Subject: Arm to move door panels between two presses

We build press lines for car body plants and need a six-axis press tending arm that takes stamped door panels out of one press and lays them in the next. We expect to install 300 a year.

The arm must carry 200 kg at its tool flange, tooling included, and reach 3.2 m to the wrist centre. It stands between two facing presses. The die centres lie 3.94 m to its left and right and 1.34 m in front of its first axis. Two mirrored panels of 4.6 kg each lie side by side on the die, 3.4 m across the pair and 1,290 mm above the floor. They must rise 400 mm to clear the die. We need one pair moved every 10 seconds, round the clock. The next die's locators catch a panel that is up to 5 mm out of place.

Our tooling standard is ISO 9409-1-160-11-M12. The foundation has sixteen M30 anchors on a 1,120 mm circle. Everything above the floor may weigh 3 t together, which is what the hall crane lifts. Supply is 400 V three-phase and 6 bar air, and the controller has its own cabinet.

The air carries drawing oil and the line is hosed down, so motors, gearboxes and electrics must be IP67. ISO 10218-1 applies. If control fails at full speed, the three main axes must be stopped mechanically. With the power off, a fitter must be able to release each axis by hand, but never by accident.

The arm will be made by a machine works with its own foundry. It can cut and harden gears but cannot grind their teeth.

---

**What the press line asks**

Each die centre lies √(3.94² + 1.34²) = 4.16 m from axis 1, almost a metre beyond the arm's reach. The load cases are:

- 200 kg held at full stretch
- the swing between the presses with panels and tooling far out
- a runaway into the end stops

**Where the arm stands and how it reaches the dies**

| Choice | Option | Result |
|---|---|---|
| Reaching the die | Tooling straight under the flange | Needs 4.16 m of reach; the arm has 3.2 |
| | **Boom, 1,420 mm from flange to cross beam** | Flange works at 2.85 m |
| Height | Base on the floor, shoulder at 815 mm | Wrist must rise to 2,250 mm: √(2,550² + 1,435²) = 2,926 mm from the shoulder, of 2,904 available |
| | **1,500 mm pedestal, shoulder at 2,315 mm** | 2,551 mm raised, 2,592 mm at the die |
| Holding axis 2 | Motor alone | Payload takes 1,962 N × 3.15 m = 6.2 of 7.0 kN m before the arm's own weight |
| | Counterweight 0.7 m behind the axis | 12.5 kN m needs 1.8 t; breaks the 3 t limit |
| | **Spring balancer** | Gives 12.5 kN m |

The links are 1,280 mm for the lower arm and 1,600 mm for the upper arm, with offsets of 300 mm at the shoulder and 280 mm at the elbow.

**A spring that grows with the lean**

Three nested springs in a cylinder pull on a lug 260 mm from axis 2. The cylinder's pivots lie 700 mm from that axis. The rates add up to 77 N/mm. The springs are squeezed by 355 mm with the arm upright and 640 mm at 85°, so the pull grows from 27 to 50 kN. Its lever is then 250 mm. The middle spring sees about 630 MPa, so all three are shot peened.

The cylinder hangs 280 mm beside the frame's centre and puts 50 kN × 0.28 m = 14 kN m into the turntable wall. A haunch with an R 40 toe leads it in.

**Six drives**

| Axis | Needed | Available, rated / peak |
|---|---|---|
| 1 | 124° in 2.3 s: 85°/s and 2.0 rad/s² at the peak. 200 kg at 3.45 m, 0.6 m beyond the wrist, takes 4.8 kN m; the arm's own inertia comes on top | 4.9 / 12.25 kN m, 110°/s |
| 2 | About 6.5 kN m held at 45° of lean, balancer subtracted (estimate) | 7.0 / 17.3 kN m |
| 3 | 1,962 N × 1.87 m, plus 2.2 kN m for the upper arm: 5.9 kN m | 7.0 / 17.3 kN m |
| 4, 5 | 60 kg at 1.42 m and 17 kg at 0.6 m: 0.94 kN m | 1.19 / 2.3 kN m |
| 6 | About 1.0 kN m while swinging | 0.78 / 1.96 kN m |

Axes 1 to 3 each have a 7.5 kW motor, 48 / 110 N m, behind cycloidal reducers of 192:1 and 185:1. Axes 4 to 6 each have a 2 kW motor. The reducers' own bearings carry joints 1, 2, 3 and 6. Every motor has a spring-applied brake; on axis 2 it holds 90 × 185 = 16.6 kN m.

Axes 4 and 5 use the same three spur stages, 17:86, 17:89 and 19:96, together 134:1. They leave the middle of each joint free for cables. The flanks stay as hobbed, so the meshes need 0.10 to 0.12 mm of play, 3.9 minutes of arc at the joint. The panels hang 560 mm below axis 5, where that is 0.6 mm sideways; axis 4's play moves their far corners, 2.4 m out, by up to 1.8 mm sideways and as much up or down.

The upper arm turns in two tapered roller bearings 250 mm apart. Load and dead weight put about 22 kN on the rear one.

**Stopping a runaway**

Axes 1 and 2 each have a replaceable steel pin with a polyurethane sleeve. The neck is 44 mm at its root and is meant to bend before a casting breaks: 44³/6 × 1,150 MPa over an 82 mm lever is about 200 kN. Bending by 55 mm takes up 11 kJ. Axis 3 has two crushable dampers of 4 kJ.

**Holding oily sheet**

Each panel hangs on four 100 mm suction cups. At 0.6 bar of vacuum they pull 1.9 kN. Even with friction of 0.1 that leaves 190 N sideways, against 4.6 kg × 13 m/s² = 60 N in the swing. Clamped rails and rods let the cups be set for another panel.

**Pieces for 300 arms a year**

| Pieces | Material | Process and what it asks |
|---|---|---|
| Base, frame, lower arm, arm housing, arm tube, tilt housing | Ductile iron | Sand cast; draft, 3 mm of stock on machined faces |
| Wrist housing and its covers, arm gear cover | Aluminium A356 | Sand cast; light at the arm's end, so M12 threads engage 30 mm |
| Pedestal | S355 | Cut, rolled, welded; seat machined afterwards |
| Spindle, trunnions, tool flange, pins | 42CrMo4 | Turned; seal and bearing seats ground |
| Gears | 16MnCr5 | Turned, hobbed, case hardened |
| Balancer tube, head, lid | S355 | Sawn or turned, then welded |
| Piston rod; springs | Hardened shafting; spring steel | Sawn; coiled |
| Cable tubes | C45 | Turned, hardened under the seals |
| Liner, spring sleeves | Acetal | Turned or sawn from tube |
| Covers, straps | S355 | Laser cut |
| Boom; its hub | 5052-H32; 6061-T6 | Bent and welded; hub milled and left unwelded, bonded and screwed in |
| Tooling | 6061-T6 | Mostly sawn from stock |
| Tilt cap | PC-ABS | Injection moulded |

Motors, reducers, bearings, seals, suction cups, valves and hose holders are bought.

**Cables through turning joints**

Eleven lines rise through axis 1 in a 63 mm liner. The 1.05 m of bundle from the clamp in the base to the hood on the frame takes the ±170° as 162° of twist a metre. The wrist's four cables pass through the hollow spindle, and those of motor 6 make a 0.9 m loop at axis 5. Air and valve lines run outside in a 75 mm hose, 46 mm where it loops round axis 4, with a 220 mm retractor on the arm tube.

A sealed recess in the frame holds the boards and six guarded buttons, one for each brake.

**Building and servicing it**

1. Bolt reducer 1 and the base to the frame, and set them on the pedestal.
2. Add reducer 2, motors 1 and 2, and the lower arm.
3. Build the arm housing and the wrist on benches, and fit them with the arm tube between.
4. Compress the balancer's springs in a press, weld on the lid, and pin the balancer in with the arm upright.
5. Draw in the harness, fill the oil, and add boom and tooling.

Each motor is held by four screws; at motors 5 and 6 covers come off first. The arm must be propped, as the brake comes off too. Four M24 eye bolts in the base lift the arm without its pedestal, with an M20 one on the frame to steady it.

**Check against the brief**

| Target | Verdict |
|---|---|
| 200 kg | Not shown yet as a continuous hold: by estimate, axis 2 at full stretch holds 6.29 of 7.0 kN m. Balancer springs 40 mm shorter would leave it another 77 N/mm × 40 mm × 0.25 m = 0.77 kN m, and miss by 1%. Leaning 45° with the upper arm level it holds 15.0 kN m − 36 kN × 0.235 m = 6.5 kN m with the load at the flange, which must be worked out again with weighed castings and the weakest springs; above 7.0 the balancer must grow. The springs' life and the turntable wall must still be checked at the 50 kN they pull. 200 kg may lie at most 0.4 m from axis 5: at 0.6 m, which axis 5 could bear, axis 2 would have to hold 6.5 kN m + 1,962 N × 0.35 m = 7.2 kN m |
| 3.2 m reach | Missed by 1 mm: 3,199 mm, with the lower arm at its 85° limit. The arm tube must grow by 2 mm |
| Both dies, 400 mm lift | Dies met. Lift missed at one corner: the flange rises 400 mm, but the 6° tilt that peels the panels off leaves their lowest corner about 190 mm short as the swing begins. Axis 4 must bring them level before axis 1 starts |
| 10 s a pair | 8.3 s of motion planned, which leaves 1.7 s to grip, level and release; to be tested, with rotor inertia. Round the clock that is 3.2 million pairs a year; the life of drives, bearings and cables isn't worked out yet and must be |
| 5 mm placing | To be tested |
| 3 t | Met: 2.55 t estimated, 2.7 t if the castings come out as drawn |
| Tool flange, anchors, supply | Met: eleven M12 on 160 mm, sixteen 33 mm holes on 1,120 mm, 400 V motors, 10 bar air couplings. The tool flange is turned to the 200 mm that ISO 9409-1 has |
| IP67 | To be tested; the slit cable seals are the doubtful place |
| ISO 10218-1, mechanical stops | Missed at all three stops; the rest to be tested. A loaded axis 1 brings about 10.5 kJ, and its motor, if it still drives, 12.25 kN m × 0.055 m / 0.31 m = 2.2, to an 11 kJ pin. A loaded axis 2 at top speed brings about 11.1 kJ to an 11 kJ pin, and the iron round the pin's seat may yield. On axis 3 the loaded arm brings 2.5 kJ, its weight 1.3 and a motor that still drives 17.3 kN m × 0.055 m / 0.24 m = 4.0, to a 4 kJ damper. Axes 1 and 2 need thicker pins with longer necks, in heavier bosses, that of axis 2 set further from the lug, and axis 3 needs stronger dampers. All three stops must be sized with a margin for a motor that still drives, and then crash tested |
| Hand release | Met: one guarded button an axis. With only the drives switched off and the second brake contactor closed, the buttons feed the brakes from the cabinet's 24 V and back through that contactor. A full power cut or an emergency stop breaks this circuit, so each arm comes with a release box, kept at the cabinet: a 24 V battery behind a key switch, on a plug that takes the floor cable's place in the signal socket. It feeds the buttons and takes the current back, 1.4 A for a brake and at most 0.5 A for the boards. While it is plugged in, the resolvers can't reach the controller and the drives can't start. The valves have no current then and the panels may drop, and the arm sinks under its load while the button of axis 2 or 3 is pressed, and the boom tips at that of 4 or 5, so nobody may stand under the arm or the panels. In production the second contactor still cuts off a stuck button |
| 300 a year, no ground teeth | Teeth met: the flanks stay as hobbed. The foundry must still confirm 10 × 300 = 3,000 castings a year |

The hose pack limits axis 4 to ±90° and axis 6 to −80° to +180°; the transfer uses ±28° of axis 6. The pairs of round dowels at the gear covers and arm tube need holes placed within 0.02 mm. The first iron castings must be cut open to look for shrinkage.

The longer arm tube, the levelling move and the stronger stops named in the last table are not yet in the model below. All of them must be made before its release. The first two change the press cycle, which must then be run again with balancer springs that follow the piston.

design.py (build123d, millimetres) builds the pieces and their assembly, and ends with product, the parts list, where each made piece names the folder of its shop programs. Its other words: bodies: what moves as one, the first standing still; joins: how the copies of a body hold; joints: a tree, each at 0 in the pose drawn; loops: pins that close a linkage; couples: gears, screws, belts and cables; springs: their two ends; cables: drawn only; order: each copy with the way it comes from, and how far; show: about six seconds of the product at work; stands: false if it is held, hung or bolted down; mounted: what a wall, door or bench holds; yearly: how many are made in a year; spec: the ratings, loads, sizes and flows of such a product; drives: what moves each axis; tools: tool points with their payload. Part 1 of 5:

FILE: design.py
"""Six-axis press tending arm, 200 kg and 3.2 m, on its pedestal, with boom and suction tooling."""

import functools
import math
from bisect import bisect
from itertools import accumulate
from typing import NamedTuple

from build123d import *


# ---- Skeleton
PEDESTAL_HEIGHT = 1500
SHOULDER_HEIGHT, SHOULDER_OFFSET = 815, 300
LOWER_ARM = 1280
ELBOW_OFFSET, UPPER_ARM = 280, 1600
WRIST_TO_FLANGE = 250
Q2, Q3, Q5 = 60, -20, 50
BOOM_HEADING, BOOM_AHEAD = 138, 270
RANGE_2, RANGE_3, OVERRUN = (-65, 85), (-180, 70), 1

# ---- Shop sizes
STOCK, DRAFT, LEAD_IN = 3, 1.5, 1
PLAY, PILOT_PLAY, PUSH_FIT = 0.04, 0.03, 0.01  # off a shaft's diameter
PRESS, TUBE_FIT, JOURNAL_FIT, SPINDLE_FIT = 0.05, 0.08, 0.015, 0.04  # on a shaft's diameter
RAMP, SEAL_LEAD_INS = 20, (2.25, 3.5)  # DIN 3760: angle, and depths on shafts to 95 and over 130 mm
HOUSING_FITS = {42: 0.03, 85: 0.03, 125: 0, 175: 0.08, 190: 0.08}  # off an outer ring's seat
SHIM = 0.5  # chosen at assembly, to set a pair of bearings
PITCH = {3: 0.5, 5: 0.8, 6: 1, 8: 1.25, 10: 1.5, 12: 1.75, 16: 2, 20: 2.5, 24: 3, 30: 3.5}
CLEARANCE = {3: 3.2, 5: 5.5, 6: 6.6, 8: 9, 10: 11, 12: 13.5, 16: 17.5, 20: 22, 24: 26}
CAP_HEAD = {3: (5.5, 2.5), 5: (8.5, 4), 6: (10, 5), 8: (13, 6), 10: (16, 8), 12: (18, 10), 16: (24, 14), 20: (30, 17)}  # ISO 4762: head, key
SHEET, STRAP = 3.04, 6.35
GASKET, SEATED, LIMITER_D, GASKET_HOLE = 4.5, 3, 10, 9.6  # closed-cell foam, squeezed by a third; the screws clamp through steel limiters
CORD, GROOVE_WIDTH, GROOVE_DEPTH = 2.5, 3.3, 2  # O-rings


class KeyedSeat(NamedTuple):
    """A wheel's seat: diameter, interference, length, the key of DIN 6885, and its depths in shaft and hub."""
    d: float
    fit: float
    length: float
    key: tuple
    in_shaft: float
    in_hub: float


class Motor(NamedTuple):
    """The gear sits in the shaft's keyed bore; draw: thread, length and height of the screw that pulls it in."""
    square: float
    corners: float
    flange: float
    circle: float
    screw: int
    pilot: float
    flats: float
    length: float
    shaft: float
    seat: KeyedSeat
    draw: tuple


class Reducer(NamedTuple):
    flange_d: float
    flange: float
    spigot: float
    back: float
    out: float
    out_d: float
    case_circle: float
    case_screw: int
    case_angles: tuple
    out_circle: float
    out_screw: int
    out_count: int
    out_thread: float
    sun: float
    bore: float = 0


class Stage(NamedTuple):
    """A pair of spur gears: module, teeth, and the play of their mesh, half of which comes off each gear's teeth."""
    module: float
    pinion: int
    wheel: int
    play: float


def spread(count, start=0):
    return tuple(start + 360 * k / count for k in range(count))


# ---- Bought drives
LARGE = Motor(square=220, corners=268, flange=18, circle=235, screw=12, pilot=200, flats=196, length=232, shaft=50, seat=KeyedSeat(32, -PUSH_FIT, 40, (10, 8, 36), 5, 3.3), draw=(8, 70, 37))
SMALL = Motor(square=130, corners=165, flange=12, circle=145, screw=8, pilot=110, flats=124, length=216, shaft=30, seat=KeyedSeat(16, -PUSH_FIT, 30, (5, 5, 25), 3, 2.3), draw=(5, 70, 52))
MOTOR_COVER, MOTOR_SHAFT, MOTOR_PILOT, RESOLVER = 30, 24, 5, (20, 46, 18)
MOTOR_FLUTE, MOTOR_FLUTE_PITCH = (8, 2), 26
SMALL_PLUG, POWER_PLUG, PLUG_WALL = (22, 55), (46, 90), 3  # M17 and M40
TERMINAL_BOX, PLUG_OFFSET, PLUG_SETBACK = (100, 14, 54), 41, 28
CASE_6_ANGLES = tuple(a for a in spread(16) if a % 90 != 45)
RV1 = Reducer(520, 30, 450, 50, 100, 400, 486, 12, spread(24, 7.5), 340, 16, 18, 34, sun=110, bore=114)
RV2 = Reducer(395, 30, 345, 55, 115, 315, 370, 12, spread(24, 7.5), 240, 16, 18, 34, sun=44)
RV3 = RV2._replace(out_circle=220)
RV6 = Reducer(196, 20, 160, 28, 46, 136, 180, 8, CASE_6_ANGLES, 80, 12, 12, 20, sun=20)
SPIGOT_DEPTH, CARRIER_PILOT = 14, 6
CENTRE_BEARING = (100, 125, 13)
DATUM_BORE, DATUM_CORE = 96, 90  # cut with a reducer's seat, and probed to centre the motor's

# ---- End stops, met one degree past the ranges, and calibration seats
STOP_ROOT, STOP_TIP, STOP_DAMPER = 80, 36, 52  # the pin of axes 1 and 2
STOP_NECK, STOP_BLEND = (44, 38), 8  # the tapered neck bends before a casting breaks; a bent pin is replaced
STOP_DEPTH, STOP_HEIGHT, STOP_BOSS = 70, 110, 74
STOP_RADIUS, SHOULDER_STOP_RADIUS, SHOULDER_STOP_FACE = 310, 290, -100
STOP_LUG_TOP, STOP_BAR_TOP = -179, -174
STOP_NOSE_WIDTH, STOP_NOSE_BOTTOM = 50, 294
BUTTRESS = [(110, -90, 10), (245, 0, 40), (322, 0, 10), (322, 46, 14), (85, 142, 10)]  # the forward stop of axis 2: out from the axis, and back from the face that meets the pin
BUTTRESS_CORE, BUTTRESS_WALLS = ((42, 140), 26, (33, 255), 11), (26, 50)  # two centres with their radii; the metal under and over it
STOP_BAR_POCKET, STOP_BAR_POCKET_AT, STOP_BAR_POCKET_DEPTH = (24, 120, 11), 235, 47
HORN, HORN_RADIUS, HORN_ANGLE, HORN_ENDS, HORN_ROOT = (90, 60, 3), 239, 120, (-226, -88), (190, 172, 55)  # root: width, height over axis 3, and thickness
ELBOW_DAMPER = (60, 80)  # crushes by 55 mm and takes up 4 kJ at 110 kN or less; the loaded arm brings 2.5 kJ, and its weight 1.3 more
HORN_LEAN = 22  # the dampers lean inward, along their path
STOP_BAR = [(-55, 51), (-40, 0), (37, 0), (27, 60)]  # each end of the bar that the dampers meet: out from a damper's axis, and back from its face
GAUGE_PIN, GAUGE_DEPTH = 8, 12
GAUGE_1_ANGLE, GAUGE_2_ANGLE, GAUGE_3_ANGLE, GAUGE_6_ANGLE = 165, 240, 75, 135

# ---- Pedestal
PEDESTAL_D, PEDESTAL_WALL, PEDESTAL_PLATE = 930, 12.7, 25.4
FLOOR_FLANGE_D, ANCHOR_CIRCLE, ANCHOR_HOLE, ANCHORS = 1270, 1120, 33, 16
FLOOR_FLANGE_BORE, PEDESTAL_BORE = 800, 460
MOUNT_PLATE, MOUNT_THICKNESS = (900, 800, 250), 46
PEDESTAL_TUBE = PEDESTAL_HEIGHT - MOUNT_THICKNESS - 2 * PEDESTAL_PLATE

# ---- Base; heights count from its underside
FOOT, FOOT_HEIGHT, FOOT_SEAT = (798, 760, 190), 45, 43
FOOT_BOLTS = [(sx * x, sy * y) for x, y in ((368, 130), (190, 345)) for sx in (1, -1) for sy in (1, -1)]
LIFTING_EYES, LIFTING_THREAD = [(sx * 330, sy * 215) for sx in (1, -1) for sy in (1, -1)], 24  # for four eye bolts DIN 580; any two bear 2,580 kg on slings at 45 degrees
BASE_TOP, BASE_WALL, BASE_RECESS, BASE_HOLLOW, COLLAR_R, SUMP = 215, 32, 9, 6, 256, 160
CONNECTOR_FACE, CONNECTOR_HEIGHT = 460, 88
CONNECTOR_PLATE, CONNECTOR_OPENING = (256, 140, 12), (200, 92, 16)
SOCKETS = {"Power socket-1": (-64, 64), "Signal socket-1": (-8, 32), "Air socket-1": (28, 22), "Air socket-2": (58, 22)}  # place and hole
EARTH_AT, EARTH_LUG = (86, -8), (2, 13, 14)  # lug: thickness, place and height of its barrel
DRAIN_ANGLE, DRAIN_HEIGHT, DRAIN_WELL, DRAIN_PLUG = 150, 151, 100, (14, 10, 1.5)
BASE_DOWELS, BASE_DOWEL, DIAMOND_FIT, CARRIER_O_RING = [(368, 60), (-368, -60)], (20, 50), 0.035, 240
CABLE_TUBE_1, TUBE_1_BORE, CABLE_TUBE_1_FOOT = 80, 70, 142

# ---- Frame
TURNTABLE_R, FRAME_BOTTOM, FRAME_CEILING, FRAME_TOP, FRAME_ROOF = 260, 265, 370, 400, 409
MOTOR_1_OFFSET, MOTOR_1_ANGLE = 176, 25
SHOULDER_R, REDUCER_2_FACE, MOTOR_2_FACE = 210, -30, 112
EYE_PAD, EYE_THREAD = 12, (20, 34)  # for an eye bolt DIN 580: it lifts the bare frame, and steadies the robot as it hangs by its base
# rows: height, from and to (forward), left and right, fullness, parting
COLUMN = [(375, 80, 215, -135, 120, 3, 0), (480, 82, 305, -105, 112, 3, 0), (580, 88, 405, -52, 92, 3, 0), (680, 140, 452, -24, 66, 3, 0), (770, 160, 440, -18, 52, 3, 0)]
COLUMN_ROOM = [(418, 102, 222, -100, 60, 3, 0), (480, 100, 280, -84, 60, 3, 0), (580, 108, 378, -32, 56, 3, 0), (612, 124, 388, -20, 50, 3, 0)]
RECESS_AT, RECESS_FACE, RECESS_COVER, RECESS_OPENING = (130, -195, 518), (250, 204, 26), (192, 192, 16), (152, 152, 20)
RECESS_GROMMET, GROMMET_HOLE, BUSHING_D, BUSHING_ENDS = (0, -80, 500), 44, 47, (-22, 2)
ROOF_DRAFT = 1.2
FRAME_STRAP_AT, STRAP_POST = (345, 620), (8, 13, 50, 14)  # posts: thread, flats, length, stud

# ---- Balancer
BALANCER_X, BALANCER_TILT, LUG_RADIUS, TRUNNION_RADIUS = -280, 10, 260, 700
EAR_GAP, EAR, EAR_PLAY, EAR_R, LUG_GAP, LUG, LUG_R = 290, 50, 1, 56, 44, 18, 54
EAR_PAD, LUG_PAD, PAD_HEIGHT = 72, 62, 3  # both gaps are milled, between pads that stand so high over the cast faces
OUTRIGGER_AT, OUTRIGGER_D = (250, 440), 150
HAUNCH_FOOT, HAUNCH, HAUNCH_BLEND, HAUNCH_ANGLES = 342, 42, 40, (86, 150)  # leads the outrigger's moment into the turntable's wall
CYLINDER_D, CYLINDER_WALL, CYLINDER_REAR, CYLINDER_FRONT = 245, 10, -950, 258
END_SPIGOT, END_RIM, SEAT_STEP = 14, 12, 12
ROD_D, ROD_LENGTH, PISTON, PISTON_RECESS, GUIDE_RING = 50, 1230, 32, 8, (2.5, 25)
ROD_END, ROD_END_R, ROD_END_WIDTH, ROD_END_THREAD, ROD_END_TIP = 90, 58, 40, (30, 36, 2), (26, 48)
EYE_BEARING, ROD_END_SPACER = (45, 85, 28), (45.2, 54, 7.5)
OUTER_SPRING, MIDDLE_SPRING, INNER_SPRING = (215, 28, 21.5), (147, 20, 31.5), (95, 13, 49.5)  # diameter, wire, working coils
SPRING_FREE = 1435  # together 27 kN upright, 50 kN at full stroke; hot coiled, 630 MPa then and about 750 solid, of the 800 that EN 13906-1 allows
SLEEVE_PLAY, SLEEVE_WALL, SLEEVE_LENGTH, SLEEVE_PIN = 3, 3, 730, (6, 12)  # each spring runs greased in a sleeve of its own
BOSS_D, BOSS_LENGTH, BUSH_D = 70, 30, 50
PIN_D, PIN_HEAD, PIN_CIRCLE = EYE_BEARING[0], 6, 64

# ---- Lower arm; rows: along, rear and front, left and right, fullness, parting
LOWER_ROWS = [(s, -half, half, left, right, 4, BALANCER_X) for s, half, left, right in (
    (-190, 190, -388, -150), (10, 190, -388, -150), (200, 180, -390, -160), (450, 158, -392, -180),
    (800, 138, -394, -212), (1080, 150, -391, -234), (1270, 179, -388, -238), (1459, 179, -388, -238))]
LOWER_ENDS = dict(start=(190, "z"), end=(179, "z"))
LOWER_WALL, HUB_WALL = 14, 32
HUB_COVER_FACE, HOSE_PAD_FACE = -392, -412
SHOULDER_OPENING, ELBOW_OPENING, HUB_RIM = 276, 256, 26
HOSE_PADS = [(-40, 285), (-15, 1010)]

# ---- Spur train of axes 4 and 5; heights count from the wall that carries the motor
TRAIN_SPAN, TRAIN_ANGLE, TRAIN_WALL, TRAIN_JOINT, TRAIN_DEPTH = 272, -6, 28, 48, 64
# The gears are case hardened, the wheels in a quench press, and their bores are ground true to the teeth; the flanks stay as hobbed
# The last mesh has 0.16 of radial room: 0.05 for the wheel's run-out, 0.025 for the pinion's, 0.015 for the pilot, 0.02 for the centres, 0.025 for the wrist's case at 5 C.
FIRST_STAGE, SECOND_STAGE, LAST_STAGE = Stage(1, 17, 86, 0.1), Stage(2, 17, 89, 0.1), Stage(3, 19, 96, 0.12)  # together 3.9 minutes of arc at the joint
FLOOR_RELIEF, CONE_RELIEF = 3, (37, 2.5)  # the cored floor lies so far under the bearings' faces; the room behind a countershaft's cone
CASE_R, CASE_LOBE_R, CASE_RIM, CASE_FLOOR, COVER_HEIGHT, SCREW_INSET = 168, 108, 16, 26, 38, 9.5
COVER_SKIRT, ARM_CROWN, WRIST_CROWN = 14, (138, TRAIN_SPAN, 78), (96, 255, 74)  # a flat top: its large radius, and place and radius of its small end
SHAFT_BEARING = (20, 42, 15)
FAST_LIFT, FAST_SHIFTS = 15, ((4.5, 25), (46, -22))  # the fast shaft's way from its seat: out of its cup, then by length and heading out of mesh and from under the second wheel
WHEEL_HUB, HUB_BOSS, SECOND_WIDTH = 24, 2, 22
FAST_SEAT, SLOW_SEAT = KeyedSeat(21, 0.04, WHEEL_HUB, (6, 6, 18), 3.5, 2.8), KeyedSeat(38, 0.07, SECOND_WIDTH, (10, 8, 18), 5, 3.3)
WHEEL_BORE, WHEEL_CIRCLE, WHEEL_FOOT, WHEEL_WEB, WHEEL_WIDTH, WHEEL_SPIGOT = 90, 116, 4, 16, 38, 8

# ---- Arm housing and tube; lengths count forward from axis 3
ELBOW_R, REDUCER_3_FACE, MOTOR_3_FACE = 202, -120, -30
TRAIN_4_WALL, NOSE = -198, 135
BARREL, WEB_EDGE = ((141, -160), (130, 120)), ((-170, 160), (-40, 110))
SPINDLE_BEARING, FRONT_BEARING_AT, REAR_BEARING_AT = (140, 190, 32), 76, -174
NOSE_SEAL, COVER_SEAL, FRAME_SEAL = (160, 190, 15), (75, 95, 10), (CABLE_TUBE_1, 100, 10)
LOCK_NUT, LOCK_NUT_PITCH, NUT_ROOM = (140, 180, 22), 2, 244
TAB_WASHER, TAB_SLOT = (175, 2), (56, 18, 5.5)  # DIN 5406 MB 28
CABLE_TUBE_4_SEAT, CABLE_TUBE_4_END = -170, -296
TUBE_D, TUBE_WALL, TUBE_START, TUBE_END = 176, 13, 215, 700
TUBE_ROOT, TUBE_ROOT_CIRCLE, ROOT_SEAT, ROOT_WASHER = 25, 124, (151, 6), (13, 24, 2.5)
RING_D, RING, RING_CIRCLE, RING_RELIEF = 228, 20, 204, (12, 183)
WRIST_RING_LENGTH, WRIST_THREAD = 44, 33  # its screws engage 2.5 diameters of the aluminium
TUBE_COVER_AT, TUBE_COVER, TUBE_OPENING = (96, 0, 385), (210, 84, 41), (166, 44, 21)
TUBE_POST_AT, ELBOW_PAD_AT = (132, 30, 575), (-140, -30, 100)

# ---- Wrist; lengths count forward from axis 5
FORK_GAP, FORK_DEPTH, TRAIN_5_WALL = 208, 176, 130
FORK_SLOPE = (60, -FORK_DEPTH), (220, -FORK_DEPTH - 70)
TILT_BEARING, TILT_SEAL, TILT_BOSS = (140, 175, 18), (140, 160, 8), 196
MOTOR_5_POCKET = 176
NECK = [(s, -high, high, -wide, wide, n, 0) for s, high, wide, n in (
    (-885, 88, 88, 2), (-520, 88, 88, 2), (-475, 90, 93, 2), (-425, 98, 112, 2.1), (-375, 109, 142, 2.3), (-320, 121, 160, 2.5), (-250, 136, 165, 2.6), (-165, 152, 166, 2.6))]
NECK_ROOM = [(-945, -74, 74, -74, 74, 2, 0), (-520, -74, 74, -74, 74, 2, 0), (-430, -76, 76, -84, 90, 2.1, 0), (-380, -70, 70, -82, 112, 2.5, 0), (-320, -58, 58, -76, 118, 3, 0)]
MOTOR_5_ROOM = [(-385, -78, 78, -96, 112, 3, 0), (-320, -100, 100, -99, 116, 3.4, 0), (-265, -114, 114, -99, 116, 3.6, 0), (-222, -122, 122, -99, 116, 3.6, 0)]
NECK_PAD_AT = (0, 94, -525)
TILT_ROWS = [(s, -wide, wide, -high, high, n, 0) for s, wide, high, n in ((-88, 92, 82, 4.5), (20, 92, 82, 4.5), (50, 94, 88, 3.4), (85, 99, 99, 2.1), (103, 99, 99, 2.1))]
TILT_REAR, TILT_FRONT, TILT_WIDTH, TILT_ROOM = -85, 100, 202, (136, 136, 26)
CAP_HEIGHT, CAP_WALL, CAP_SEAT, CAP_GASKET = 69, 3.5, 4, 1
CAP_DORMER, CAP_DORMER_AT, TILT_BEAD, TILT_BEAD_TOP = (72, 44, 12), (0, -56, 30), (132, 15, 5), 84
SEAT_SPIGOT, REDUCER_6_FACE = (168, 4), 163
TRUNNION_RECESS, TRUNNION_BORE, TRUNNION_COLLAR = 5, 70, 152
TILT_DAMPER, TILT_DAMPER_AT = (30, 15), 27  # met 1.5 degrees past the range
FLANGE_D, FLANGE_WEB = 200, 20
ISO_CIRCLE, ISO_PILOT, ISO_SPIGOT, ISO_DOWEL = 160, 100, 6, 12  # ISO 9409-1-160-11-M12

# ---- Harness
POWER_D, SIGNAL_D, BUS_D, AIR_D = {True: 14, False: 8}, 6, 8, 16
BASE_BUNDLE, ARM_BUNDLE, WRIST_BUNDLE, TILT_BUNDLE, SHORT_STUD, LOW_CLAMP = 54, 31, 21, 15, 12, 23
ROOF_CLAMPS, HUB_CLAMPS_AT, BARREL_CLAMP_ANGLE = [(-200, 10), (-200, 64)], (97, -87), -50
BUSHING_WAYS = [*((SIGNAL_D, (x, y)) for y in (-9, 0, 9) for x in (-10, -1)), (BUS_D, (10, 0))]
# Each line's diameter and place where its bundle passes a seal, which has a way for each; in the clamps they lie closer by the share BUNDLED.
BASE_WAYS = {1: (POWER_D[True], (13, 17)), 2: (POWER_D[True], (22, 0)), 3: (POWER_D[True], (-20, -10)),
             4: (POWER_D[False], (-7, -19)), 5: (POWER_D[False], (-5, -7)), 6: (POWER_D[False], (6, -12)), "bus": (BUS_D, (7, 1)),
             "air 1": (AIR_D, (-21, 9)), "air 2": (AIR_D, (-6, 21)), "valves 1": (SIGNAL_D, (-5, 6)), "valves 2": (SIGNAL_D, (16, -17))}
ARM_WAYS = {(3, 0): (POWER_D[True], (0, 0)), **{(axis, plug): (SIGNAL_D if plug else POWER_D[False], (13.5 * math.cos(k * math.tau / 7), 13.5 * math.sin(k * math.tau / 7)))
                                                for k, (axis, plug) in enumerate(((5, 0), (5, 1), (6, 0), (6, 1), (3, 1), (4, 0), (4, 1)))}}
WRIST_WAYS = {(5, 0): (POWER_D[False], (7.2, 0)), (5, 1): (SIGNAL_D, (0, 7.2)), (6, 0): (POWER_D[False], (-7.2, 0)), (6, 1): (SIGNAL_D, (0, -7.2))}
BUNDLED, WAY_GRIP = 0.84, 0.4
PLUG_WAY, SEAL_GRIP, SEAL_LENGTH = 80, 2, 24  # with its slit seal out, each opening passes a power plug beside the other cables
HOOD_FLANGE, HOOD_D, HOOD_CIRCLE, HOOD_HEIGHT, HOOD_SPOT_FACE = (128, 5), 100, 116, 44, 2
LINER_BORE, LINER_FOOT, LINER_COLLAR, LINER_SEAT, LINER_FIT, LINER_PLAY = 63, 128, 4, (71, 36), 0.1, 0.6
BASE_CLAMP_AT, BASE_LOOP = 285, [(0, -160, 50), (160, -120, 62), (160, 120, 78), (0, 150, CONNECTOR_HEIGHT)]  # 1.05 m from clamp to hood: 160 degrees a metre at most
LOOP_CLAMP_AT, LOOP_HEIGHT, LOOP_RADIUS = (100, 85), 41, 128  # the service loop of axis 5, 0.9 m: 135 degrees a metre at most

# ---- Hose pack
HOSE_D, HOLDER_D, HOLDER_WIDTH, HOLDER_HEIGHT, HOLDER_SCREWS, HOLDER_THREAD, HOLDER_SPLIT = 75, 124, 46, 70, 13, 21, 1.5
STRAP_WIDTH, STRAP_SCREWS, STRAP_REACH, NECK_STRAP_REACH = 50, 14, 75, 146
BRACKET_RISE, BRACKET_REACH, BRACKET_BEND = 41, 38, 10

# ---- Boom and tooling; x runs along the boom, z up from the flange face
BOOM_REAR, BOOM_TIP, BOOM_WIDTH, BOOM_REAR_DEPTH, BOOM_TIP_DEPTH = -270, 1500, 300, 140, 42
BOOM_SHEET, BOOM_BEND, TIP_PLATE = 4.76, 8, (200, 250, 12.7)
HUB_LENGTH, HUB_WEB, HUB_ARM, HUB_UNDERSIDE, HUB_FACE, HUB_BORE = 460, (270, 140), 28, -36, 210, 60
HUB_SCREWS, HUB_SCREW_PITCH, HUB_SCREW_HEIGHT, BOND_LINE = 8, 60, -25, 0.2  # a side; each bears 1.4 kN at 1,900 N m, and slips at 3.2
CROSS_AT = 1420
HANGER, HANGER_SCREWS, BEAM_SCREWS = (100, 180, 12), (70, 65), (50, 130)
BEAM, BEAM_TOP, BEAM_LENGTH = (100, 120, 5), -105, 1200
ARM, ARM_START, ARM_END, ARM_SCREWS = (40, 60), 290, 1520, (320, 445, 570)
RAIL_D, RAIL_WALL, RAIL_OFFSET, RAIL_START, RAIL_END = 40, 3, 150, 335, 1375
STUB_D, STUB_LENGTH, STUBS = 25, 370, (700, 1060)
CLAMP, CLAMP_OFFSET, CLAMP_SLIT = (52, 40), 37, 2
CUP_D, CUP_HEIGHT, CUP_BALL, CUP_SOCKET, CUP_ROD = 100, 45, 68, 24, 230
CUPS = [(1105, 395), (1205, 1320), (1710, 520), (1690, 1320)]  # each lip lies 20 mm or more inside the panel's edges
PANEL_TOP, PANEL_SHEET = -310, 0.76
VALVE_AT, EJECTOR_AT = 1475, 1385

# ---- Frames of the links
DOWN, LEFT, RIGHT, REARWARD, FORWARD = Rot(180, 0, 0), Rot(0, -90, 0), Rot(0, 90, 0), Rot(-90, 0, 0), Rot(90, 0, 0)
ALONG_Z = Plane((0, 0, 0), x_dir=(0, 0, 1), z_dir=(1, 0, 0))


def up(z):
    return Pos(0, 0, z)


def turn(angle):
    return Rot(0, 0, angle)


def polar(radius, angle):
    return radius * math.cos(math.radians(angle)), radius * math.sin(math.radians(angle))


def heading(a, b):
    return math.degrees(math.atan2(b[1] - a[1], b[0] - a[0]))


def halfway(a, b):
    return (a[0] + b[0]) / 2, (a[1] + b[1]) / 2


BASE = up(PEDESTAL_HEIGHT)
SHOULDER = Pos(0, -SHOULDER_OFFSET, SHOULDER_HEIGHT)
LOWER = BASE * SHOULDER * Rot(Q2, 0, 0)
HOUSING = LOWER * up(LOWER_ARM) * Rot(Q3, 0, 0) * up(ELBOW_OFFSET) * FORWARD
WRIST = HOUSING * up(UPPER_ARM)
TILT = WRIST * Rot(Q5, 0, 0)
TOOL = TILT * up(WRIST_TO_FLANGE) * DOWN * turn(BOOM_HEADING)

# ---- Seats of the drives, each in its link's frame, with z toward the output
REDUCER_1 = up(FRAME_BOTTOM) * DOWN
REDUCER_2 = SHOULDER * Pos(REDUCER_2_FACE, 0, 0) * LEFT
REDUCER_3 = Pos(REDUCER_3_FACE, -ELBOW_OFFSET, 0) * LEFT
REDUCER_6 = up(REDUCER_6_FACE)
CARRIER_2 = Pos(REDUCER_2_FACE, 0, 0) * LEFT
CARRIER_3 = Pos(REDUCER_3_FACE, 0, LOWER_ARM) * LEFT
CARRIER_6 = DOWN * up(REDUCER_6_FACE - WRIST_TO_FLANGE)
TRAIN_4 = up(TRAIN_4_WALL) * DOWN
TRAIN_5 = Location(Plane((-TRAIN_5_WALL, 0, 0), x_dir=(0, 0, -1), z_dir=(-1, 0, 0)))
CABLE_ROOM = Pos(TRAIN_5_WALL, 0, 0) * RIGHT
TRAIN_MOTOR = Pos(TRAIN_SPAN, 0, -TRAIN_WALL)
MOTOR_1 = turn(MOTOR_1_ANGLE) * Pos(MOTOR_1_OFFSET, 0, FRAME_TOP) * DOWN
MOTOR_2 = SHOULDER * Pos(MOTOR_2_FACE, 0, 0) * LEFT * turn(180)
MOTOR_3 = Pos(MOTOR_3_FACE, -ELBOW_OFFSET, 0) * LEFT * turn(90)
MOTOR_4 = TRAIN_4 * TRAIN_MOTOR * turn(180)
MOTOR_5 = TRAIN_5 * TRAIN_MOTOR * turn(90)
MOTOR_6 = up(TILT_FRONT - SEAT_SPIGOT[1]) * turn(90)


def centres(stage):
    return stage.module * (stage.pinion + stage.wheel) / 2


def apex(a, b, from_a, from_b):
    """The point left of the line a-b at these two distances."""
    span = math.dist(a, b)
    x, y = polar(from_a, heading(a, b) + math.degrees(math.acos((from_a**2 + span**2 - from_b**2) / (2 * from_a * span))))
    return a[0] + x, a[1] + y


MOTOR_AXIS = (TRAIN_SPAN, 0)
SLOW_AXIS = polar(centres(LAST_STAGE), TRAIN_ANGLE)
FAST_AXIS = apex(SLOW_AXIS, MOTOR_AXIS, centres(SECOND_STAGE), centres(FIRST_STAGE))
COUNTERSHAFTS = [Pos(*SLOW_AXIS), Pos(*FAST_AXIS)]

LUG_AT = Pos(BALANCER_X, *polar(LUG_RADIUS, -BALANCER_TILT))
TRUNNION_AT = SHOULDER * Pos(BALANCER_X, *polar(TRUNNION_RADIUS, -BALANCER_TILT))
PULL = (LOWER * LUG_AT).position - (BASE * TRUNNION_AT).position
BALANCER = Location(Plane((BASE * TRUNNION_AT).position, x_dir=(1, 0, 0), z_dir=PULL))
ROD_FOOT = PULL.length - ROD_END - ROD_LENGTH
HEAD_INSIDE, HEAD_OUTSIDE = CYLINDER_FRONT - END_SPIGOT - 3 * SEAT_STEP, CYLINDER_FRONT + END_RIM
SPRING_FITTED = HEAD_INSIDE - ROD_FOOT - PISTON_RECESS


# ---- Sculpted bodies
def section(x, y0, y1, z0, z1, n, mid, slope, side):
    """The outline across X at x: y0 to y1 wide at height mid, z0 to z1 high. n: 2 an ellipse, 3 full, 6 nearly square; (above, below) if they differ. Both halves lean in from mid by slope, the draft."""
    y, half, edges = (y0 + y1) / 2, (y1 - y0) / 2, []
    for high, power in zip((z1 - mid, z0 - mid), n if isinstance(n, tuple) else (n, n)):
        if abs(high) < 1e-6:
            edges.append(Edge.make_line((x, y1, mid), (x, y0, mid)))
            continue
        lean = min(slope * abs(high), 0.6 * half)
        turns = [k * math.pi / 400 for k in range(401)]
        rise = [abs(math.sin(t)) ** (2 / power) if 0 < k < 400 else 0 for k, t in enumerate(turns)]
        fine = [Vector(x, y + (half - lean * r) * math.copysign(abs(math.cos(t)) ** (2 / power), math.cos(t)), mid + high * r) for t, r in zip(turns, rise)]
        run = [0, *accumulate((b - a).length for a, b in zip(fine, fine[1:]))]
        spots = [(bisect(run, s := run[-1] * k / 12) - 1, s) for k in range(1, 12)]
        points = [fine[0], *(fine[i] + (fine[i + 1] - fine[i]) * ((s - run[i]) / (run[i + 1] - run[i])) for i, s in spots), fine[-1]]
        ways = [Vector(0, -lean, way * high).normalized() * (run[-1] / 12) for way in (1, -1)]
        edges.append(Edge.make_spline(points, ways, parameters=list(range(13)), scale=False))
    return Wire([edges[side < 0], Edge.make_line((x, y0, mid), (x, y1, mid))] if side else edges)


def rounded(s, depth, how):
    """Rows that close the end s over depth: a "dome", a barrel about "y" or "z" (which narrows at its tip, for draft), or "flat" with an edge of that radius."""
    x, y0, y1, z0, z1, n, mid = s
    y, out = (y0 + y1) / 2, []
    for f in (0.12, 0.2, 0.3, 0.4, 0.5, 0.6, 0.7, 0.8, 0.87, 0.93, 0.97, 0.99, 1):
        fy, fz = {"dome": (f, f), "y": (1, f), "z": (f, 1 - (1 - f) ** 4 * 1.3), "flat": (1, 1)}[how]
        edge = abs(depth) * (1 - f) * (how == "flat")
        out.append((x + depth * (1 - math.sqrt(1 - f * f)), y + (y0 - y) * fy + edge, y + (y1 - y) * fy - edge, mid + (z0 - mid) * fz + edge, mid + (z1 - mid) * fz - edge, n, mid))
    return out


def even(rows):
    """Rows at even steps, on curves that pass through the given ones and never overshoot them: a loft through uneven sections bulges."""
    flat = [(*r[:5], *(r[5] if isinstance(r[5], tuple) else (r[5], r[5])), r[6]) for r in rows]
    steps = [math.hypot(b[0] - a[0], max(abs(v - u) for u, v in zip(a[1:5], b[1:5]))) for a, b in zip(flat, flat[1:])]
    rates = [[(v - u) / h for u, v in zip(a, b)] for a, b, h in zip(flat, flat[1:], steps)]
    slopes = [rates[0], *([2 * p * q / (p + q) if p * q > 0 else 0 for p, q in zip(a, b)] for a, b in zip(rates, rates[1:])), rates[-1]]
    out, count = [], min(max(round(sum(steps) / 15), 20), 40)
    for i in range(count):
        s, k = i * sum(steps) / (count - 1), 0
        while k < len(steps) - 1 and s > steps[k]:
            s, k = s - steps[k], k + 1
        t, h = s / steps[k], steps[k]
        r = [(1 + 2 * t) * (1 - t) ** 2 * a + t * (1 - t) ** 2 * h * p + t * t * (3 - 2 * t) * b + t * t * (t - 1) * h * q for a, b, p, q in zip(flat[k], flat[k + 1], slopes[k], slopes[k + 1])]
        out.append((*r[:5], (r[5], r[6]), r[7]))
    return out


def laid(rows, wall, start, end, past):
    rows = [(*r[:5], r[5] if len(r) > 5 else 2.5, r[6] if len(r) > 6 else (r[3] + r[4]) / 2) for r in rows]
    if wall:
        slope = lambda k, i: (rows[min(k + 1, len(rows) - 1)][i] - rows[max(k - 1, 0)][i]) / (rows[min(k + 1, len(rows) - 1)][0] - rows[max(k - 1, 0)][0])
        rows = [(r[0], *(r[i] + wall * math.hypot(1, slope(k, i)) * (1 if i % 2 else -1) for i in range(1, 5)), *r[5:]) for k, r in enumerate(rows)]
    for way, how in ((1, start), (-1, end)):
        first, rest = (rows[0], rows[1:]) if way > 0 else (rows[-1], rows[-2::-1])
        first = (first[0] + way * (wall if how else -past * bool(wall)), *first[1:])
        rows = ((rounded(first, way * max(how[0] - wall, 1), how[1]) if how else [first]) + rest)[::way]
    return even(rows)


def body(rows, wall=0.0, start=None, end=None, side=0, past=1.0, draft=1.5, at=Plane.XY):
    """A smooth solid along X through rows (x, y0, y1, z0, z1, n, mid); n and mid may be left off; mid = z0 (a flat bottom) is for solid bodies with square or dome ends only.
    start, end: (depth, "dome", "y", "z" or "flat") closes that end inside the first or last x, round or with an edge radius, and the next row lies further in than depth; None cuts it square and leaves it open.
    With wall: the room inside, which runs past an open end. side: 1 or -1 gives only what lies above or below mid; a room then reaches 1 past it, so that a half shell is the one less the other. at: where X, Y and Z lie."""
    rows = [(*r[:6], r[6] - side * bool(wall)) for r in laid(rows, wall, start, end, past)]
    near = [(rows[max(k - 1, 0)], rows[min(k + 1, len(rows) - 1)]) for k in range(len(rows))]
    steep = [min(math.hypot(1, max(abs(b[1] - a[1]), abs(b[2] - a[2])) / (b[0] - a[0])), 4) for a, b in near]
    return Solid.make_loft([at * section(*r, math.tan(math.radians(draft)) * s, side) for r, s in zip(rows, steep)])


# ---- Sketches and features
def outline(*corners, on=Plane.XZ):
    """A closed sketch through corners; a third number rounds that corner."""
    with BuildSketch(on) as sketch:
        with BuildLine():
            Polyline([c[:2] for c in corners], close=True)
        make_face()
        for c in corners:
            if len(c) > 2:
                fillet(sketch.vertices().sort_by_distance((*c[:2], 0))[0], c[2])
    return sketch.sketch


def egg(a, ra, b, rb, on=Plane.XY):
    """Two circles and the tangents between them."""
    way, lean = heading(a, b), math.degrees(math.acos((ra - rb) / math.dist(a, b)))
    big = [Vector(a) + Vector(polar(ra, way + t)) for t in (lean, 180, -lean)]
    small = [Vector(b) + Vector(polar(rb, way + t)) for t in (-lean, 0, lean)]
    with BuildSketch(on) as sketch:
        with BuildLine():
            ThreePointArc(big)
            Line(big[2], small[0])
            ThreePointArc(small)
            Line(small[2], big[0])
        make_face()
    return sketch.sketch


def oblong(size, at=Location()):
    """A rectangle: width, height and, if given, corner radius."""
    with BuildSketch(Plane(at)) as sketch:
        RectangleRounded(*size) if len(size) > 2 else Rectangle(*size)
    return sketch.sketch


def disc(d, z0, z1, bore=0, at=Location(), mode=Mode.ADD):
    with BuildSketch(Plane(at * up(z0))) as sketch:
        Circle(d / 2)
        if bore:
            Circle(bore / 2, mode=Mode.SUBTRACT)
    extrude(sketch.sketch, z1 - z0, mode=mode)


def block(size, z0, z1, at=Location(), mode=Mode.ADD):
    extrude(oblong(size, at * up(z0)), z1 - z0, mode=mode)


def prism(flats, sides, z0, z1, at=Location(), mode=Mode.ADD):
    with BuildSketch(Plane(at * up(z0))) as sketch:
        RegularPolygon(flats / 2, sides, major_radius=False, rotation=22.5 * (sides == 8))
    extrude(sketch.sketch, z1 - z0, mode=mode)


def spun(*corners, at=Location(), mode=Mode.ADD):
    """Revolves an outline of (radius, height) about the z axis of a place."""
    revolve(outline(*corners, on=Plane(at * Plane.XZ.location)), Axis(at.position, Plane(at).z_dir), mode=mode)


def pad(sketch, height, edge=0, draft=DRAFT):
    """A drafted extrusion with its far edge rounded."""
    way = sketch.faces()[0].normal_at()
    with BuildPart() as boss:
        extrude(sketch, height, taper=draft)
        if edge:
            fillet(boss.faces().sort_by(Axis((0, 0, 0), way))[-1].edges(), edge)
    return boss.part


def around(circle, angles, at=Location()):
    return [at * Pos(*polar(circle / 2, a)) for a in angles]


def spots(points, at=Location()):
    return [at * Pos(*p) for p in points]


def corners(x, y):
    return [(x, y), (-x, y), (-x, -y), (x, -y)]


class Holes(NamedTuple):
    """Holes of one size; z points out of the metal. A thread has its major diameter, over the core hole."""
    places: list
    d: float
    depth: float
    thread: float = 0
    reamed: bool = False
    fine: float = 0

    @property
    def core(self):
        return {8: 6.8, 12: 10.2}.get(self.d, self.d - (self.fine or PITCH[self.d])) if self.thread else self.d - 0.2 * self.reamed - 0.3 * (self.reamed and self.d > 13)

    @property
    def drilled(self):
        return self.depth + 0.5 * self.reamed

    def cut(self):
        r, wide = self.core / 2, self.thread or self.depth * self.reamed
        mouth = [(self.d / 2, 0), (self.d / 2, -wide), (r, -wide)] if wide else [(r, 0)]
        with BuildPart(mode=Mode.PRIVATE) as hole:
            spun((0, 0), *mouth, (r, -self.drilled), (0, -self.drilled - 0.6 * r))
        return [place * hole.part for place in self.places]


def tapped(places, d, thread, fine=0):
    return Holes(places, d, thread + 2 * PITCH[d], thread, fine=fine)


class Facing(NamedTuple):
    """A round machined face, with the cored opening in its middle and the metal that stands on it."""
    name: str
    at: Location
    d: float
    cored: float = 0
    stock: float = STOCK

    def cut(self):
        return [self.at * Solid.make_cylinder(self.d / 2, self.stock + 0.5)]


class Bore(NamedTuple):
    """A machined seat with its lead-in; its place is its mouth. Seats too large to bore are milled, gauged and brought to size by the cutter's offset."""
    name: str
    at: Location
    d: float
    depth: float
    cored: float = 0

    def cut(self):
        r = self.d / 2
        with BuildPart(mode=Mode.PRIVATE) as seat:
            spun((0, 0.5), (r + LEAD_IN + 0.5, 0.5), (r, -LEAD_IN), (r, -self.depth), (0, -self.depth), at=self.at)
        return [seat.part]


def machine(*features):
    for feature in features:
        add(feature.cut(), mode=Mode.SUBTRACT)


def bearing_seat(name, at, bearing, depth=0, cored=0):
    return Bore(f"{name} bearing seat", at, bearing[1] - HOUSING_FITS[bearing[1]], depth or bearing[2], cored)


def motor_seat(motor, at):
    """Tapped holes for a motor's flange."""
    return tapped(around(motor.circle, spread(4, 45), at * DOWN), motor.screw, motor.screw + 8)


def case_seat(reducer, at):
    """Tapped holes for a reducer's case."""
    return tapped(around(reducer.case_circle, reducer.case_angles, at), reducer.case_screw, 24)


def carrier_seat(reducer, at, wall):
    """Holes through the wall that lies on a reducer's carrier."""
    return Holes(around(reducer.out_circle, spread(reducer.out_count), at * up(reducer.out + wall)), CLEARANCE[reducer.out_screw], wall + 1)


def oil_holes(places, depth):
    return Holes(places, 10, depth, 14, fine=1)


def stud_holes(places):
    return tapped(places, 8, SHORT_STUD + 2)


def gauge_seats(*places):
    """Seats for the calibration gauge, one on each side of a joint; a pair lines up at the joint's zero."""
    return Holes(places, GAUGE_PIN, GAUGE_DEPTH, reamed=True)


def radial(radius, angle, z=0):
    return up(z) * turn(angle) * RIGHT * up(radius)


def pivot_faces(at, gap, d):
    """The two faces that look at each other across a pivot of the balancer."""
    return [Facing("pivot pad", at * side * up(gap / 2) * DOWN, d + 2 * STOCK) for side in (LEFT, RIGHT)]


def pivot_pad(face, mode=Mode.ADD):
    r = face.d / 2 - STOCK
    spun((0, STOCK), (r - 1, STOCK), (r + 1.5, -PAD_HEIGHT - 1), (0, -PAD_HEIGHT - 1), at=face.at, mode=mode)


def hood_seat(at):
    """Tapped holes for a cable hood."""
    return tapped(around(HOOD_CIRCLE, spread(4, 45), at), 5, 9)


def stop_screw(pin, angle, boss):
    """The hole for a stop pin's set screw, through a boss of this radius."""
    wall = boss - STOP_ROOT / 2
    return Holes([pin * radial(boss, angle, -16)], 8, wall + 7, wall + 4)


# ---- Base
BASE_SEAT = FRAME_BOTTOM - RV1.out
CONNECTORS = Pos(0, CONNECTOR_FACE, CONNECTOR_HEIGHT) * REARWARD * turn(180)
CONNECTOR_SCREWS = [*corners(116, 58), (0, 58), (0, -58)]
TUNNEL_FLOOR = CONNECTOR_HEIGHT - CONNECTOR_OPENING[1] / 2
STOP_PIN = Pos(0, STOP_RADIUS, BASE_TOP)
BASE_BOSS = STOP_BOSS + 2
BASE_CUTS = [
    Facing("underside", DOWN, 980, 660),
    Facing("seat of the carrier screws", up(BASE_SEAT - BASE_WALL) * DOWN, RV1.out_d, 230),
    Facing("collar", up(BASE_TOP), 790, 460),
    Facing("O-ring seat", up(BASE_SEAT - GROOVE_DEPTH), CARRIER_O_RING + 2 * CORD + 0.5, 226, STOCK + GROOVE_DEPTH),
    *[Facing("foot bolt seat", Pos(x, y, FOOT_SEAT), 50, stock=FOOT_HEIGHT - FOOT_SEAT) for x, y in FOOT_BOLTS],
    *[Facing("eye bolt seat", Pos(x, y, FOOT_SEAT), 54, stock=FOOT_HEIGHT - FOOT_SEAT) for x, y in LIFTING_EYES],
    Bore("carrier seat", up(BASE_SEAT + BASE_RECESS), RV1.out_d, BASE_RECESS, 226),
    Bore("cable tube seat", up(SUMP), CABLE_TUBE_1, SUMP - CABLE_TUBE_1_FOOT, 74),
    Bore("stop pin seat", STOP_PIN, STOP_ROOT, STOP_DEPTH),
]
BASE_HOLES = {
    "clamping": Holes(spots(corners(280, 115), up(FOOT_HEIGHT)), 9, FOOT_HEIGHT),
    "dowels": Holes([place * DOWN for place in spots(BASE_DOWELS)], BASE_DOWEL[0], BASE_DOWEL[1] / 2 + 3, reamed=True),
    "stop screw": stop_screw(STOP_PIN, 90, BASE_BOSS + 2),
    "drain": Holes([radial(COLLAR_R + 3, DRAIN_ANGLE, DRAIN_HEIGHT)], DRAIN_PLUG[0], COLLAR_R + 6 - DRAIN_WELL, 16, fine=DRAIN_PLUG[2]),
    "drain well": Holes(around(2 * DRAIN_WELL, [DRAIN_ANGLE], up(SUMP)), 10, SUMP - DRAIN_HEIGHT + 1),
    "gauge": gauge_seats(radial(COLLAR_R + 1, GAUGE_1_ANGLE, BASE_TOP - 15)),
    "feet": Holes(spots(FOOT_BOLTS, up(FOOT_SEAT)), CLEARANCE[24], FOOT_SEAT + 1),
    "lifting eyes": tapped(spots(LIFTING_EYES, up(FOOT_SEAT)), LIFTING_THREAD, FOOT_SEAT + 2 * PITCH[LIFTING_THREAD]),
    "harness": tapped([Pos(0, BASE_CLAMP_AT, BASE_HOLLOW) * DOWN], 8, TUNNEL_FLOOR - BASE_HOLLOW + 2 * PITCH[8]),
    "carrier": carrier_seat(RV1, REDUCER_1, BASE_WALL),
    "plate": tapped(spots(CONNECTOR_SCREWS, CONNECTORS), 6, 14),
}


@functools.cache
def base_skin():
    with BuildPart() as skin:
        add(pad(oblong(FOOT, up(-STOCK)), FOOT_HEIGHT + STOCK, 6))
        spun((0, 20), (292, 20), (292, 44), (263, 47, 14), (COLLAR_R, BASE_TOP + STOCK), (0, BASE_TOP + STOCK))
        for angle in (0, 45, 135, 180, 225, 270, 315):
            loft([oblong((130, 30, 9), turn(angle) * Pos(302, 0, 40)), oblong((28, 22, 9), turn(angle) * Pos(254, 0, 200))])
        add(pad(oblong((280, 380, 20), Pos(0, 330, -STOCK)), 175, 12))  # connector box
        spun((0, SUMP), (BASE_BOSS + 4, SUMP), (BASE_BOSS, BASE_TOP + STOCK), (0, BASE_TOP + STOCK), at=Pos(0, STOP_RADIUS))
    return skin.part


@functools.cache
def base_room():
    """The hollows under and over the reducer's seat, and the cable tunnel"""
    under, seat, rim, r = BASE_SEAT - BASE_WALL - STOCK, BASE_SEAT + STOCK, BASE_SEAT + BASE_RECESS, RV1.out_d / 2 - STOCK
    with BuildPart() as room:
        spun((0, -50), (330, -50), (330, BASE_HOLLOW), (244, BASE_HOLLOW, 14), (238, 138, 16), (r + 2, 138), (r - 2, under), (120, under), (116, 135), (37, 135),
             (37, SUMP), (113, SUMP), (116, seat), (r, seat), (r, rim), (230, rim, 8), (234, BASE_TOP + STOCK), (234, 270), (0, 270))
        block(CONNECTOR_OPENING, -280, 1, CONNECTORS)
        block((300, 200), 0, 70, CONNECTORS)
    return room.part


def make_base():
    with BuildPart() as base:
        add(base_skin())
        add(base_room(), mode=Mode.SUBTRACT)
        machine(*BASE_CUTS, *BASE_HOLES.values())
    return base.part


# ---- Frame
RECESS = Pos(*RECESS_AT) * RIGHT * turn(90)
RECESS_SCREWS = [*corners(84, 84), *(polar(86, a) for a in spread(4))]
STRAP_SPOTS = [(-STRAP_SCREWS, 0), (STRAP_SCREWS, 0)]
EAR_PINS = [TRUNNION_AT * side * up(EAR_GAP / 2 + EAR) for side in (LEFT, RIGHT)]
OUTER_EAR, INNER_EAR = (pin.position.X for pin in EAR_PINS)
FRAME_STRAP = Pos(OUTER_EAR, *FRAME_STRAP_AT) * LEFT

ROOF_CLAMP, ROOF_CLIP = (up(FRAME_ROOF) * Rot(0, -ROOF_DRAFT, 0) * Pos(*spot) * turn(90) for spot in ROOF_CLAMPS)
FRAME_HOOD = up(FRAME_TOP) * turn(MOTOR_1_ANGLE)
# Leaning back, the balancer's lug meets the stop pin of axis 2; leaning forward, a lug of its own does.
LUG_REACH = heading((0, 0), apex((0, 0), (LUG_RADIUS, 0), SHOULDER_STOP_RADIUS, LUG_R - 2 + STOP_DAMPER / 2))
SHOULDER_STOP_ANGLE = 270 - BALANCER_TILT + RANGE_2[0] - OVERRUN - LUG_REACH
SHOULDER_STOP = SHOULDER * Rot(SHOULDER_STOP_ANGLE, 0, 0) * Pos(SHOULDER_STOP_FACE, 0, SHOULDER_STOP_RADIUS) * LEFT
ROOM_2, ROOM_3 = 112, RV3.back + 5
FRAME_CUTS = [
    Facing("reducer 1 face", REDUCER_1, 2 * TURNTABLE_R + 10, RV1.spigot - 2 * STOCK),
    Bore("reducer 1 seat", REDUCER_1, RV1.spigot, SPIGOT_DEPTH, RV1.spigot - 2 * STOCK),
    bearing_seat("centre gear", up(FRAME_CEILING) * DOWN, CENTRE_BEARING, cored=88),
    Bore("relief of the inner ring", up(FRAME_CEILING + CENTRE_BEARING[2]) * DOWN, CENTRE_BEARING[1] - 10, 3, 88),
    Facing("motor 1 face", MOTOR_1 * DOWN, 280, stock=FRAME_ROOF - FRAME_TOP),
    Facing("hood face", up(FRAME_TOP), HOOD_FLANGE[0] + 4, 88, FRAME_ROOF - FRAME_TOP),
    Bore("motor 1 pilot", MOTOR_1 * DOWN, LARGE.pilot, MOTOR_PILOT + 1),
    Bore("seal seat", up(FRAME_TOP), FRAME_SEAL[1], FRAME_SEAL[2] + 1, 88),
    Facing("reducer 2 face", REDUCER_2, 2 * SHOULDER_R + 2, RV2.spigot - 2 * STOCK, 18),
    Bore("reducer 2 seat", REDUCER_2, RV2.spigot, SPIGOT_DEPTH, RV2.spigot - 2 * STOCK),
    Bore("datum", REDUCER_2 * up(-ROOM_2), DATUM_BORE, 34, DATUM_CORE),
    Facing("motor 2 face", MOTOR_2 * DOWN, 280, DATUM_CORE),
    Bore("motor 2 pilot", MOTOR_2 * DOWN, LARGE.pilot, MOTOR_PILOT + 1, DATUM_CORE),
]
SHOULDER_STOP_CUTS = [Facing("stop boss", SHOULDER_STOP, 2 * STOP_BOSS + 6), Bore("stop pin seat", SHOULDER_STOP, STOP_ROOT, STOP_DEPTH)]
EAR_CUTS = [Bore("pin seat", pin, PIN_D, EAR + 1) for pin in EAR_PINS]
EAR_FACES = pivot_faces(TRUNNION_AT, EAR_GAP, EAR_PAD)
LIFTING_PAD = Facing("lifting pad", SHOULDER * Pos(16, 0, SHOULDER_R + EYE_PAD), 170)
FRAME_HOLES = {
    "oil 1": oil_holes(spots([(-165, -45), (-20, 130)], up(FRAME_ROOF)), 52),
    "oil 2": oil_holes(around(316, (0, 180), MOTOR_2 * DOWN * up(-6)), 46),
    "rib clamping": Holes([Pos(-330, 150, 400), Pos(-280, 120, 400)], 9, 42),
    "harness": stud_holes([ROOF_CLAMP, ROOF_CLIP]),
    "hood": hood_seat(FRAME_HOOD),
    "lifting eye": tapped([LIFTING_PAD.at], *EYE_THREAD),
    "ear clamping": Holes([Pos(OUTER_EAR, 330, 585) * LEFT, Pos(INNER_EAR, 330, 585) * RIGHT], 9, EAR + 1),
    "reducer 1": case_seat(RV1, REDUCER_1),
    "reducer 2": case_seat(RV2, REDUCER_2),
    "motor 1": motor_seat(LARGE, MOTOR_1),
    "motor 2": motor_seat(LARGE, MOTOR_2),
    "recess": tapped(spots(RECESS_SCREWS, RECESS), 6, 14),
    "grommet": Holes([Pos(*RECESS_GROMMET) * REARWARD], GROMMET_HOLE, 26),
    "strap": tapped(spots(STRAP_SPOTS, FRAME_STRAP), 8, 17),
    "stop screw": stop_screw(SHOULDER_STOP, 120, STOP_BOSS + 1),
    "gauges": gauge_seats(radial(TURNTABLE_R, GAUGE_1_ANGLE, FRAME_BOTTOM + 15), REDUCER_2 * radial(SHOULDER_R, GAUGE_2_ANGLE, -15)),
    "pin screws": tapped([p for pin in EAR_PINS for p in around(PIN_CIRCLE, (0, 180), pin)], 6, 13),
}


@functools.cache
def frame_skin():
    slope, pivot = math.tan(math.radians(ROOF_DRAFT)), (TRUNNION_AT.position.Y, TRUNNION_AT.position.Z)
    with BuildPart() as skin:
        spun((0, FRAME_BOTTOM - STOCK), (TURNTABLE_R, FRAME_BOTTOM - STOCK), (TURNTABLE_R, 412, 34), (0, 412))
        spun((0, 296), (64, 296), (137, 368, 12), (137, 412), (0, 412), at=Pos(*polar(MOTOR_1_OFFSET, MOTOR_1_ANGLE)))
        extrude(outline((0, FRAME_ROOF), (300, FRAME_ROOF - 300 * slope), (300, 430), (-300, 430), (-300, FRAME_ROOF - 300 * slope)), 300, both=True, mode=Mode.SUBTRACT)
        middle = Plane.YZ.shift_origin((0, 0, STOP_NOSE_BOTTOM))
        nose = pad(egg((-235, 40), 40, (-STOP_RADIUS, 28), 28, middle), STOP_NOSE_WIDTH / 2, 4)  # meets the stop pin
        gusset = loft([egg((-200, 40), r, (-reach, 34), r - 6, middle.offset(x)) for x, reach, r in ((0, 280, 38), (80, 214, 36))], mode=Mode.PRIVATE)
        add([nose, nose.mirror(Plane.YZ), gusset, gusset.mirror(Plane.YZ)])
        spun((0, STOCK), (STOP_BOSS, STOCK), (STOP_BOSS + 3, SHOULDER_STOP_FACE), (STOP_BOSS - 20, SHOULDER_STOP_FACE - 30), (0, SHOULDER_STOP_FACE - 30), at=SHOULDER_STOP)
        # outrigger and ears of the balancer
        loft([oblong((44, 380, 14), Pos(0, 70, 376) * LEFT), oblong((22, 80, 8), Pos(OUTER_EAR + 20, 240, 386) * LEFT)])
        spun((0, -34), (OUTRIGGER_D / 2 + 3, -34, 20), (OUTRIGGER_D / 2 + 4, 0), (OUTRIGGER_D / 2 - 5, -OUTER_EAR - 5), (0, -OUTER_EAR - 5), at=Pos(0, *OUTRIGGER_AT) * LEFT)
        for x in (OUTER_EAR, INNER_EAR - EAR + PAD_HEIGHT):
            ear = extrude(egg(OUTRIGGER_AT, OUTRIGGER_D / 2 + 10, pivot, EAR_R, Plane.YZ.offset(x)), EAR - PAD_HEIGHT, mode=Mode.PRIVATE)
            add(ear.solid().fillet(6, ear.edges().filter_by(Axis.X, reverse=True)))
        for face in EAR_FACES:
            pivot_pad(face)
        inside, toe, top = TURNTABLE_R - 10, HAUNCH_FOOT - HAUNCH_BLEND, HAUNCH_FOOT + HAUNCH
        haunch = outline((inside, toe), (TURNTABLE_R, toe), (TURNTABLE_R, HAUNCH_FOOT, HAUNCH_BLEND), (TURNTABLE_R + HAUNCH, top), (inside, top))
        revolve(turn(HAUNCH_ANGLES[0]) * haunch, Axis.Z, HAUNCH_ANGLES[1] - HAUNCH_ANGLES[0])
        rear = REDUCER_2_FACE - MOTOR_2_FACE - STOCK
        spun((0, STOCK), (SHOULDER_R - 1, STOCK), (SHOULDER_R, REDUCER_2_FACE), (SHOULDER_R - 2, -100, 16), (138, rear + 7), (135, rear), (0, rear), at=REDUCER_2)
        for side, width in ((LEFT, 28), (RIGHT, 60)):
            add(pad(oblong((36, 120, 8), SHOULDER * up(SHOULDER_R + EYE_PAD + STOCK - 18) * side), width, 3))
        for place in FRAME_HOLES["oil 2"].places:
            spun((0, 0), (14, 0, 3), (17, -30), (0, -30), at=place)
        add(pad(oblong((204, 222, 22), RECESS * Pos(0, -9, -RECESS_AT[0])), RECESS_AT[0] + STOCK))
        add(body(COLUMN, at=ALONG_Z))
        spun((0, STOCK), (STOP_ROOT / 2 - STOCK, STOCK), (STOP_ROOT / 2 - STOCK - 4, STOCK - STOP_DEPTH), (0, STOCK - STOP_DEPTH), at=SHOULDER_STOP, mode=Mode.SUBTRACT)
    return skin.part


@functools.cache
def frame_rooms():
    """Oil rooms of axes 1 and 2, the boards' recess and the outrigger's bore"""
    r1, r2 = RV1.spigot / 2 - STOCK, RV2.spigot / 2 - STOCK
    with BuildPart() as axis_1:
        spun((0, 200), (r1, 200), (r1, 302), (234, 312, 10), (234, FRAME_CEILING, 16), (44, FRAME_CEILING), (44, 460), (0, 460))
        spun((0, 316), (62, 316), (108, 366, 4), (30, 366), (30, FRAME_TOP - 4), (0, FRAME_TOP - 4), at=Pos(*polar(MOTOR_1_OFFSET, MOTOR_1_ANGLE)))
    with BuildPart() as axis_2:
        spun((0, 60), (r2, 60), (r2, -96, 10), (140, -ROOM_2, 10), (DATUM_CORE / 2, -ROOM_2), (DATUM_CORE / 2, -200), (0, -200), at=REDUCER_2)
    with BuildPart() as recess:
        add(body(COLUMN_ROOM, at=ALONG_Z))
        block(RECESS_OPENING, -112, 60, RECESS)
        disc(2 * STOP_BOSS, -STOP_DEPTH - 11, 20, at=SHOULDER_STOP, mode=Mode.SUBTRACT)
    with BuildPart() as outrigger:
        disc(OUTRIGGER_D - 44, -90, 60 - OUTER_EAR, at=Pos(0, *OUTRIGGER_AT) * LEFT)
    return [axis_1.part, axis_2.part, recess.part, outrigger.part]


def make_frame():
    with BuildPart() as frame:
        add(frame_skin())
        add(frame_rooms(), mode=Mode.SUBTRACT)
        block(RECESS_FACE, 0, STOCK + 1, RECESS, Mode.SUBTRACT)
        machine(LIFTING_PAD, *FRAME_CUTS, *SHOULDER_STOP_CUTS, *EAR_FACES, *EAR_CUTS, *FRAME_HOLES.values())
    return frame.part


# ---- Lower arm
HUBS = [(RV2, CARRIER_2, SHOULDER_OPENING), (RV3, CARRIER_3, ELBOW_OPENING)]
HUB_COVERS = [Pos(HUB_COVER_FACE, 0, s) * LEFT for s in (0, LOWER_ARM)]
LOWER_STRAPS = [Pos(HOSE_PAD_FACE, y, s) * LEFT * turn(a) for (y, s), a in zip(HOSE_PADS, (180, 0))]
LUG_PIN = LUG_AT * LEFT * up(LUG_GAP / 2 + LUG)
SHOULDER_LUG = Rot(SHOULDER_STOP_ANGLE - RANGE_2[1] - OVERRUN, 0, 0) * Pos(0, STOP_DAMPER / 2 - 2)
ELBOW_LUGS = [up(LOWER_ARM) * Rot(end + side * OVERRUN + 180 - HORN_ANGLE, 0, 0) * Pos(0, -side * HORN[0] / 2, HORN_RADIUS)
              * Rot(side * HORN_LEAN, 0, 0) * Pos(0, -side * (ELBOW_DAMPER[1] - 2)) for end, side in zip(RANGE_3, (-1, 1))]
HUB_CLAMPS = [at * Pos(s, 0, r.out + HUB_WALL) * turn(-90) for (r, at, _), s in zip(HUBS, HUB_CLAMPS_AT)]
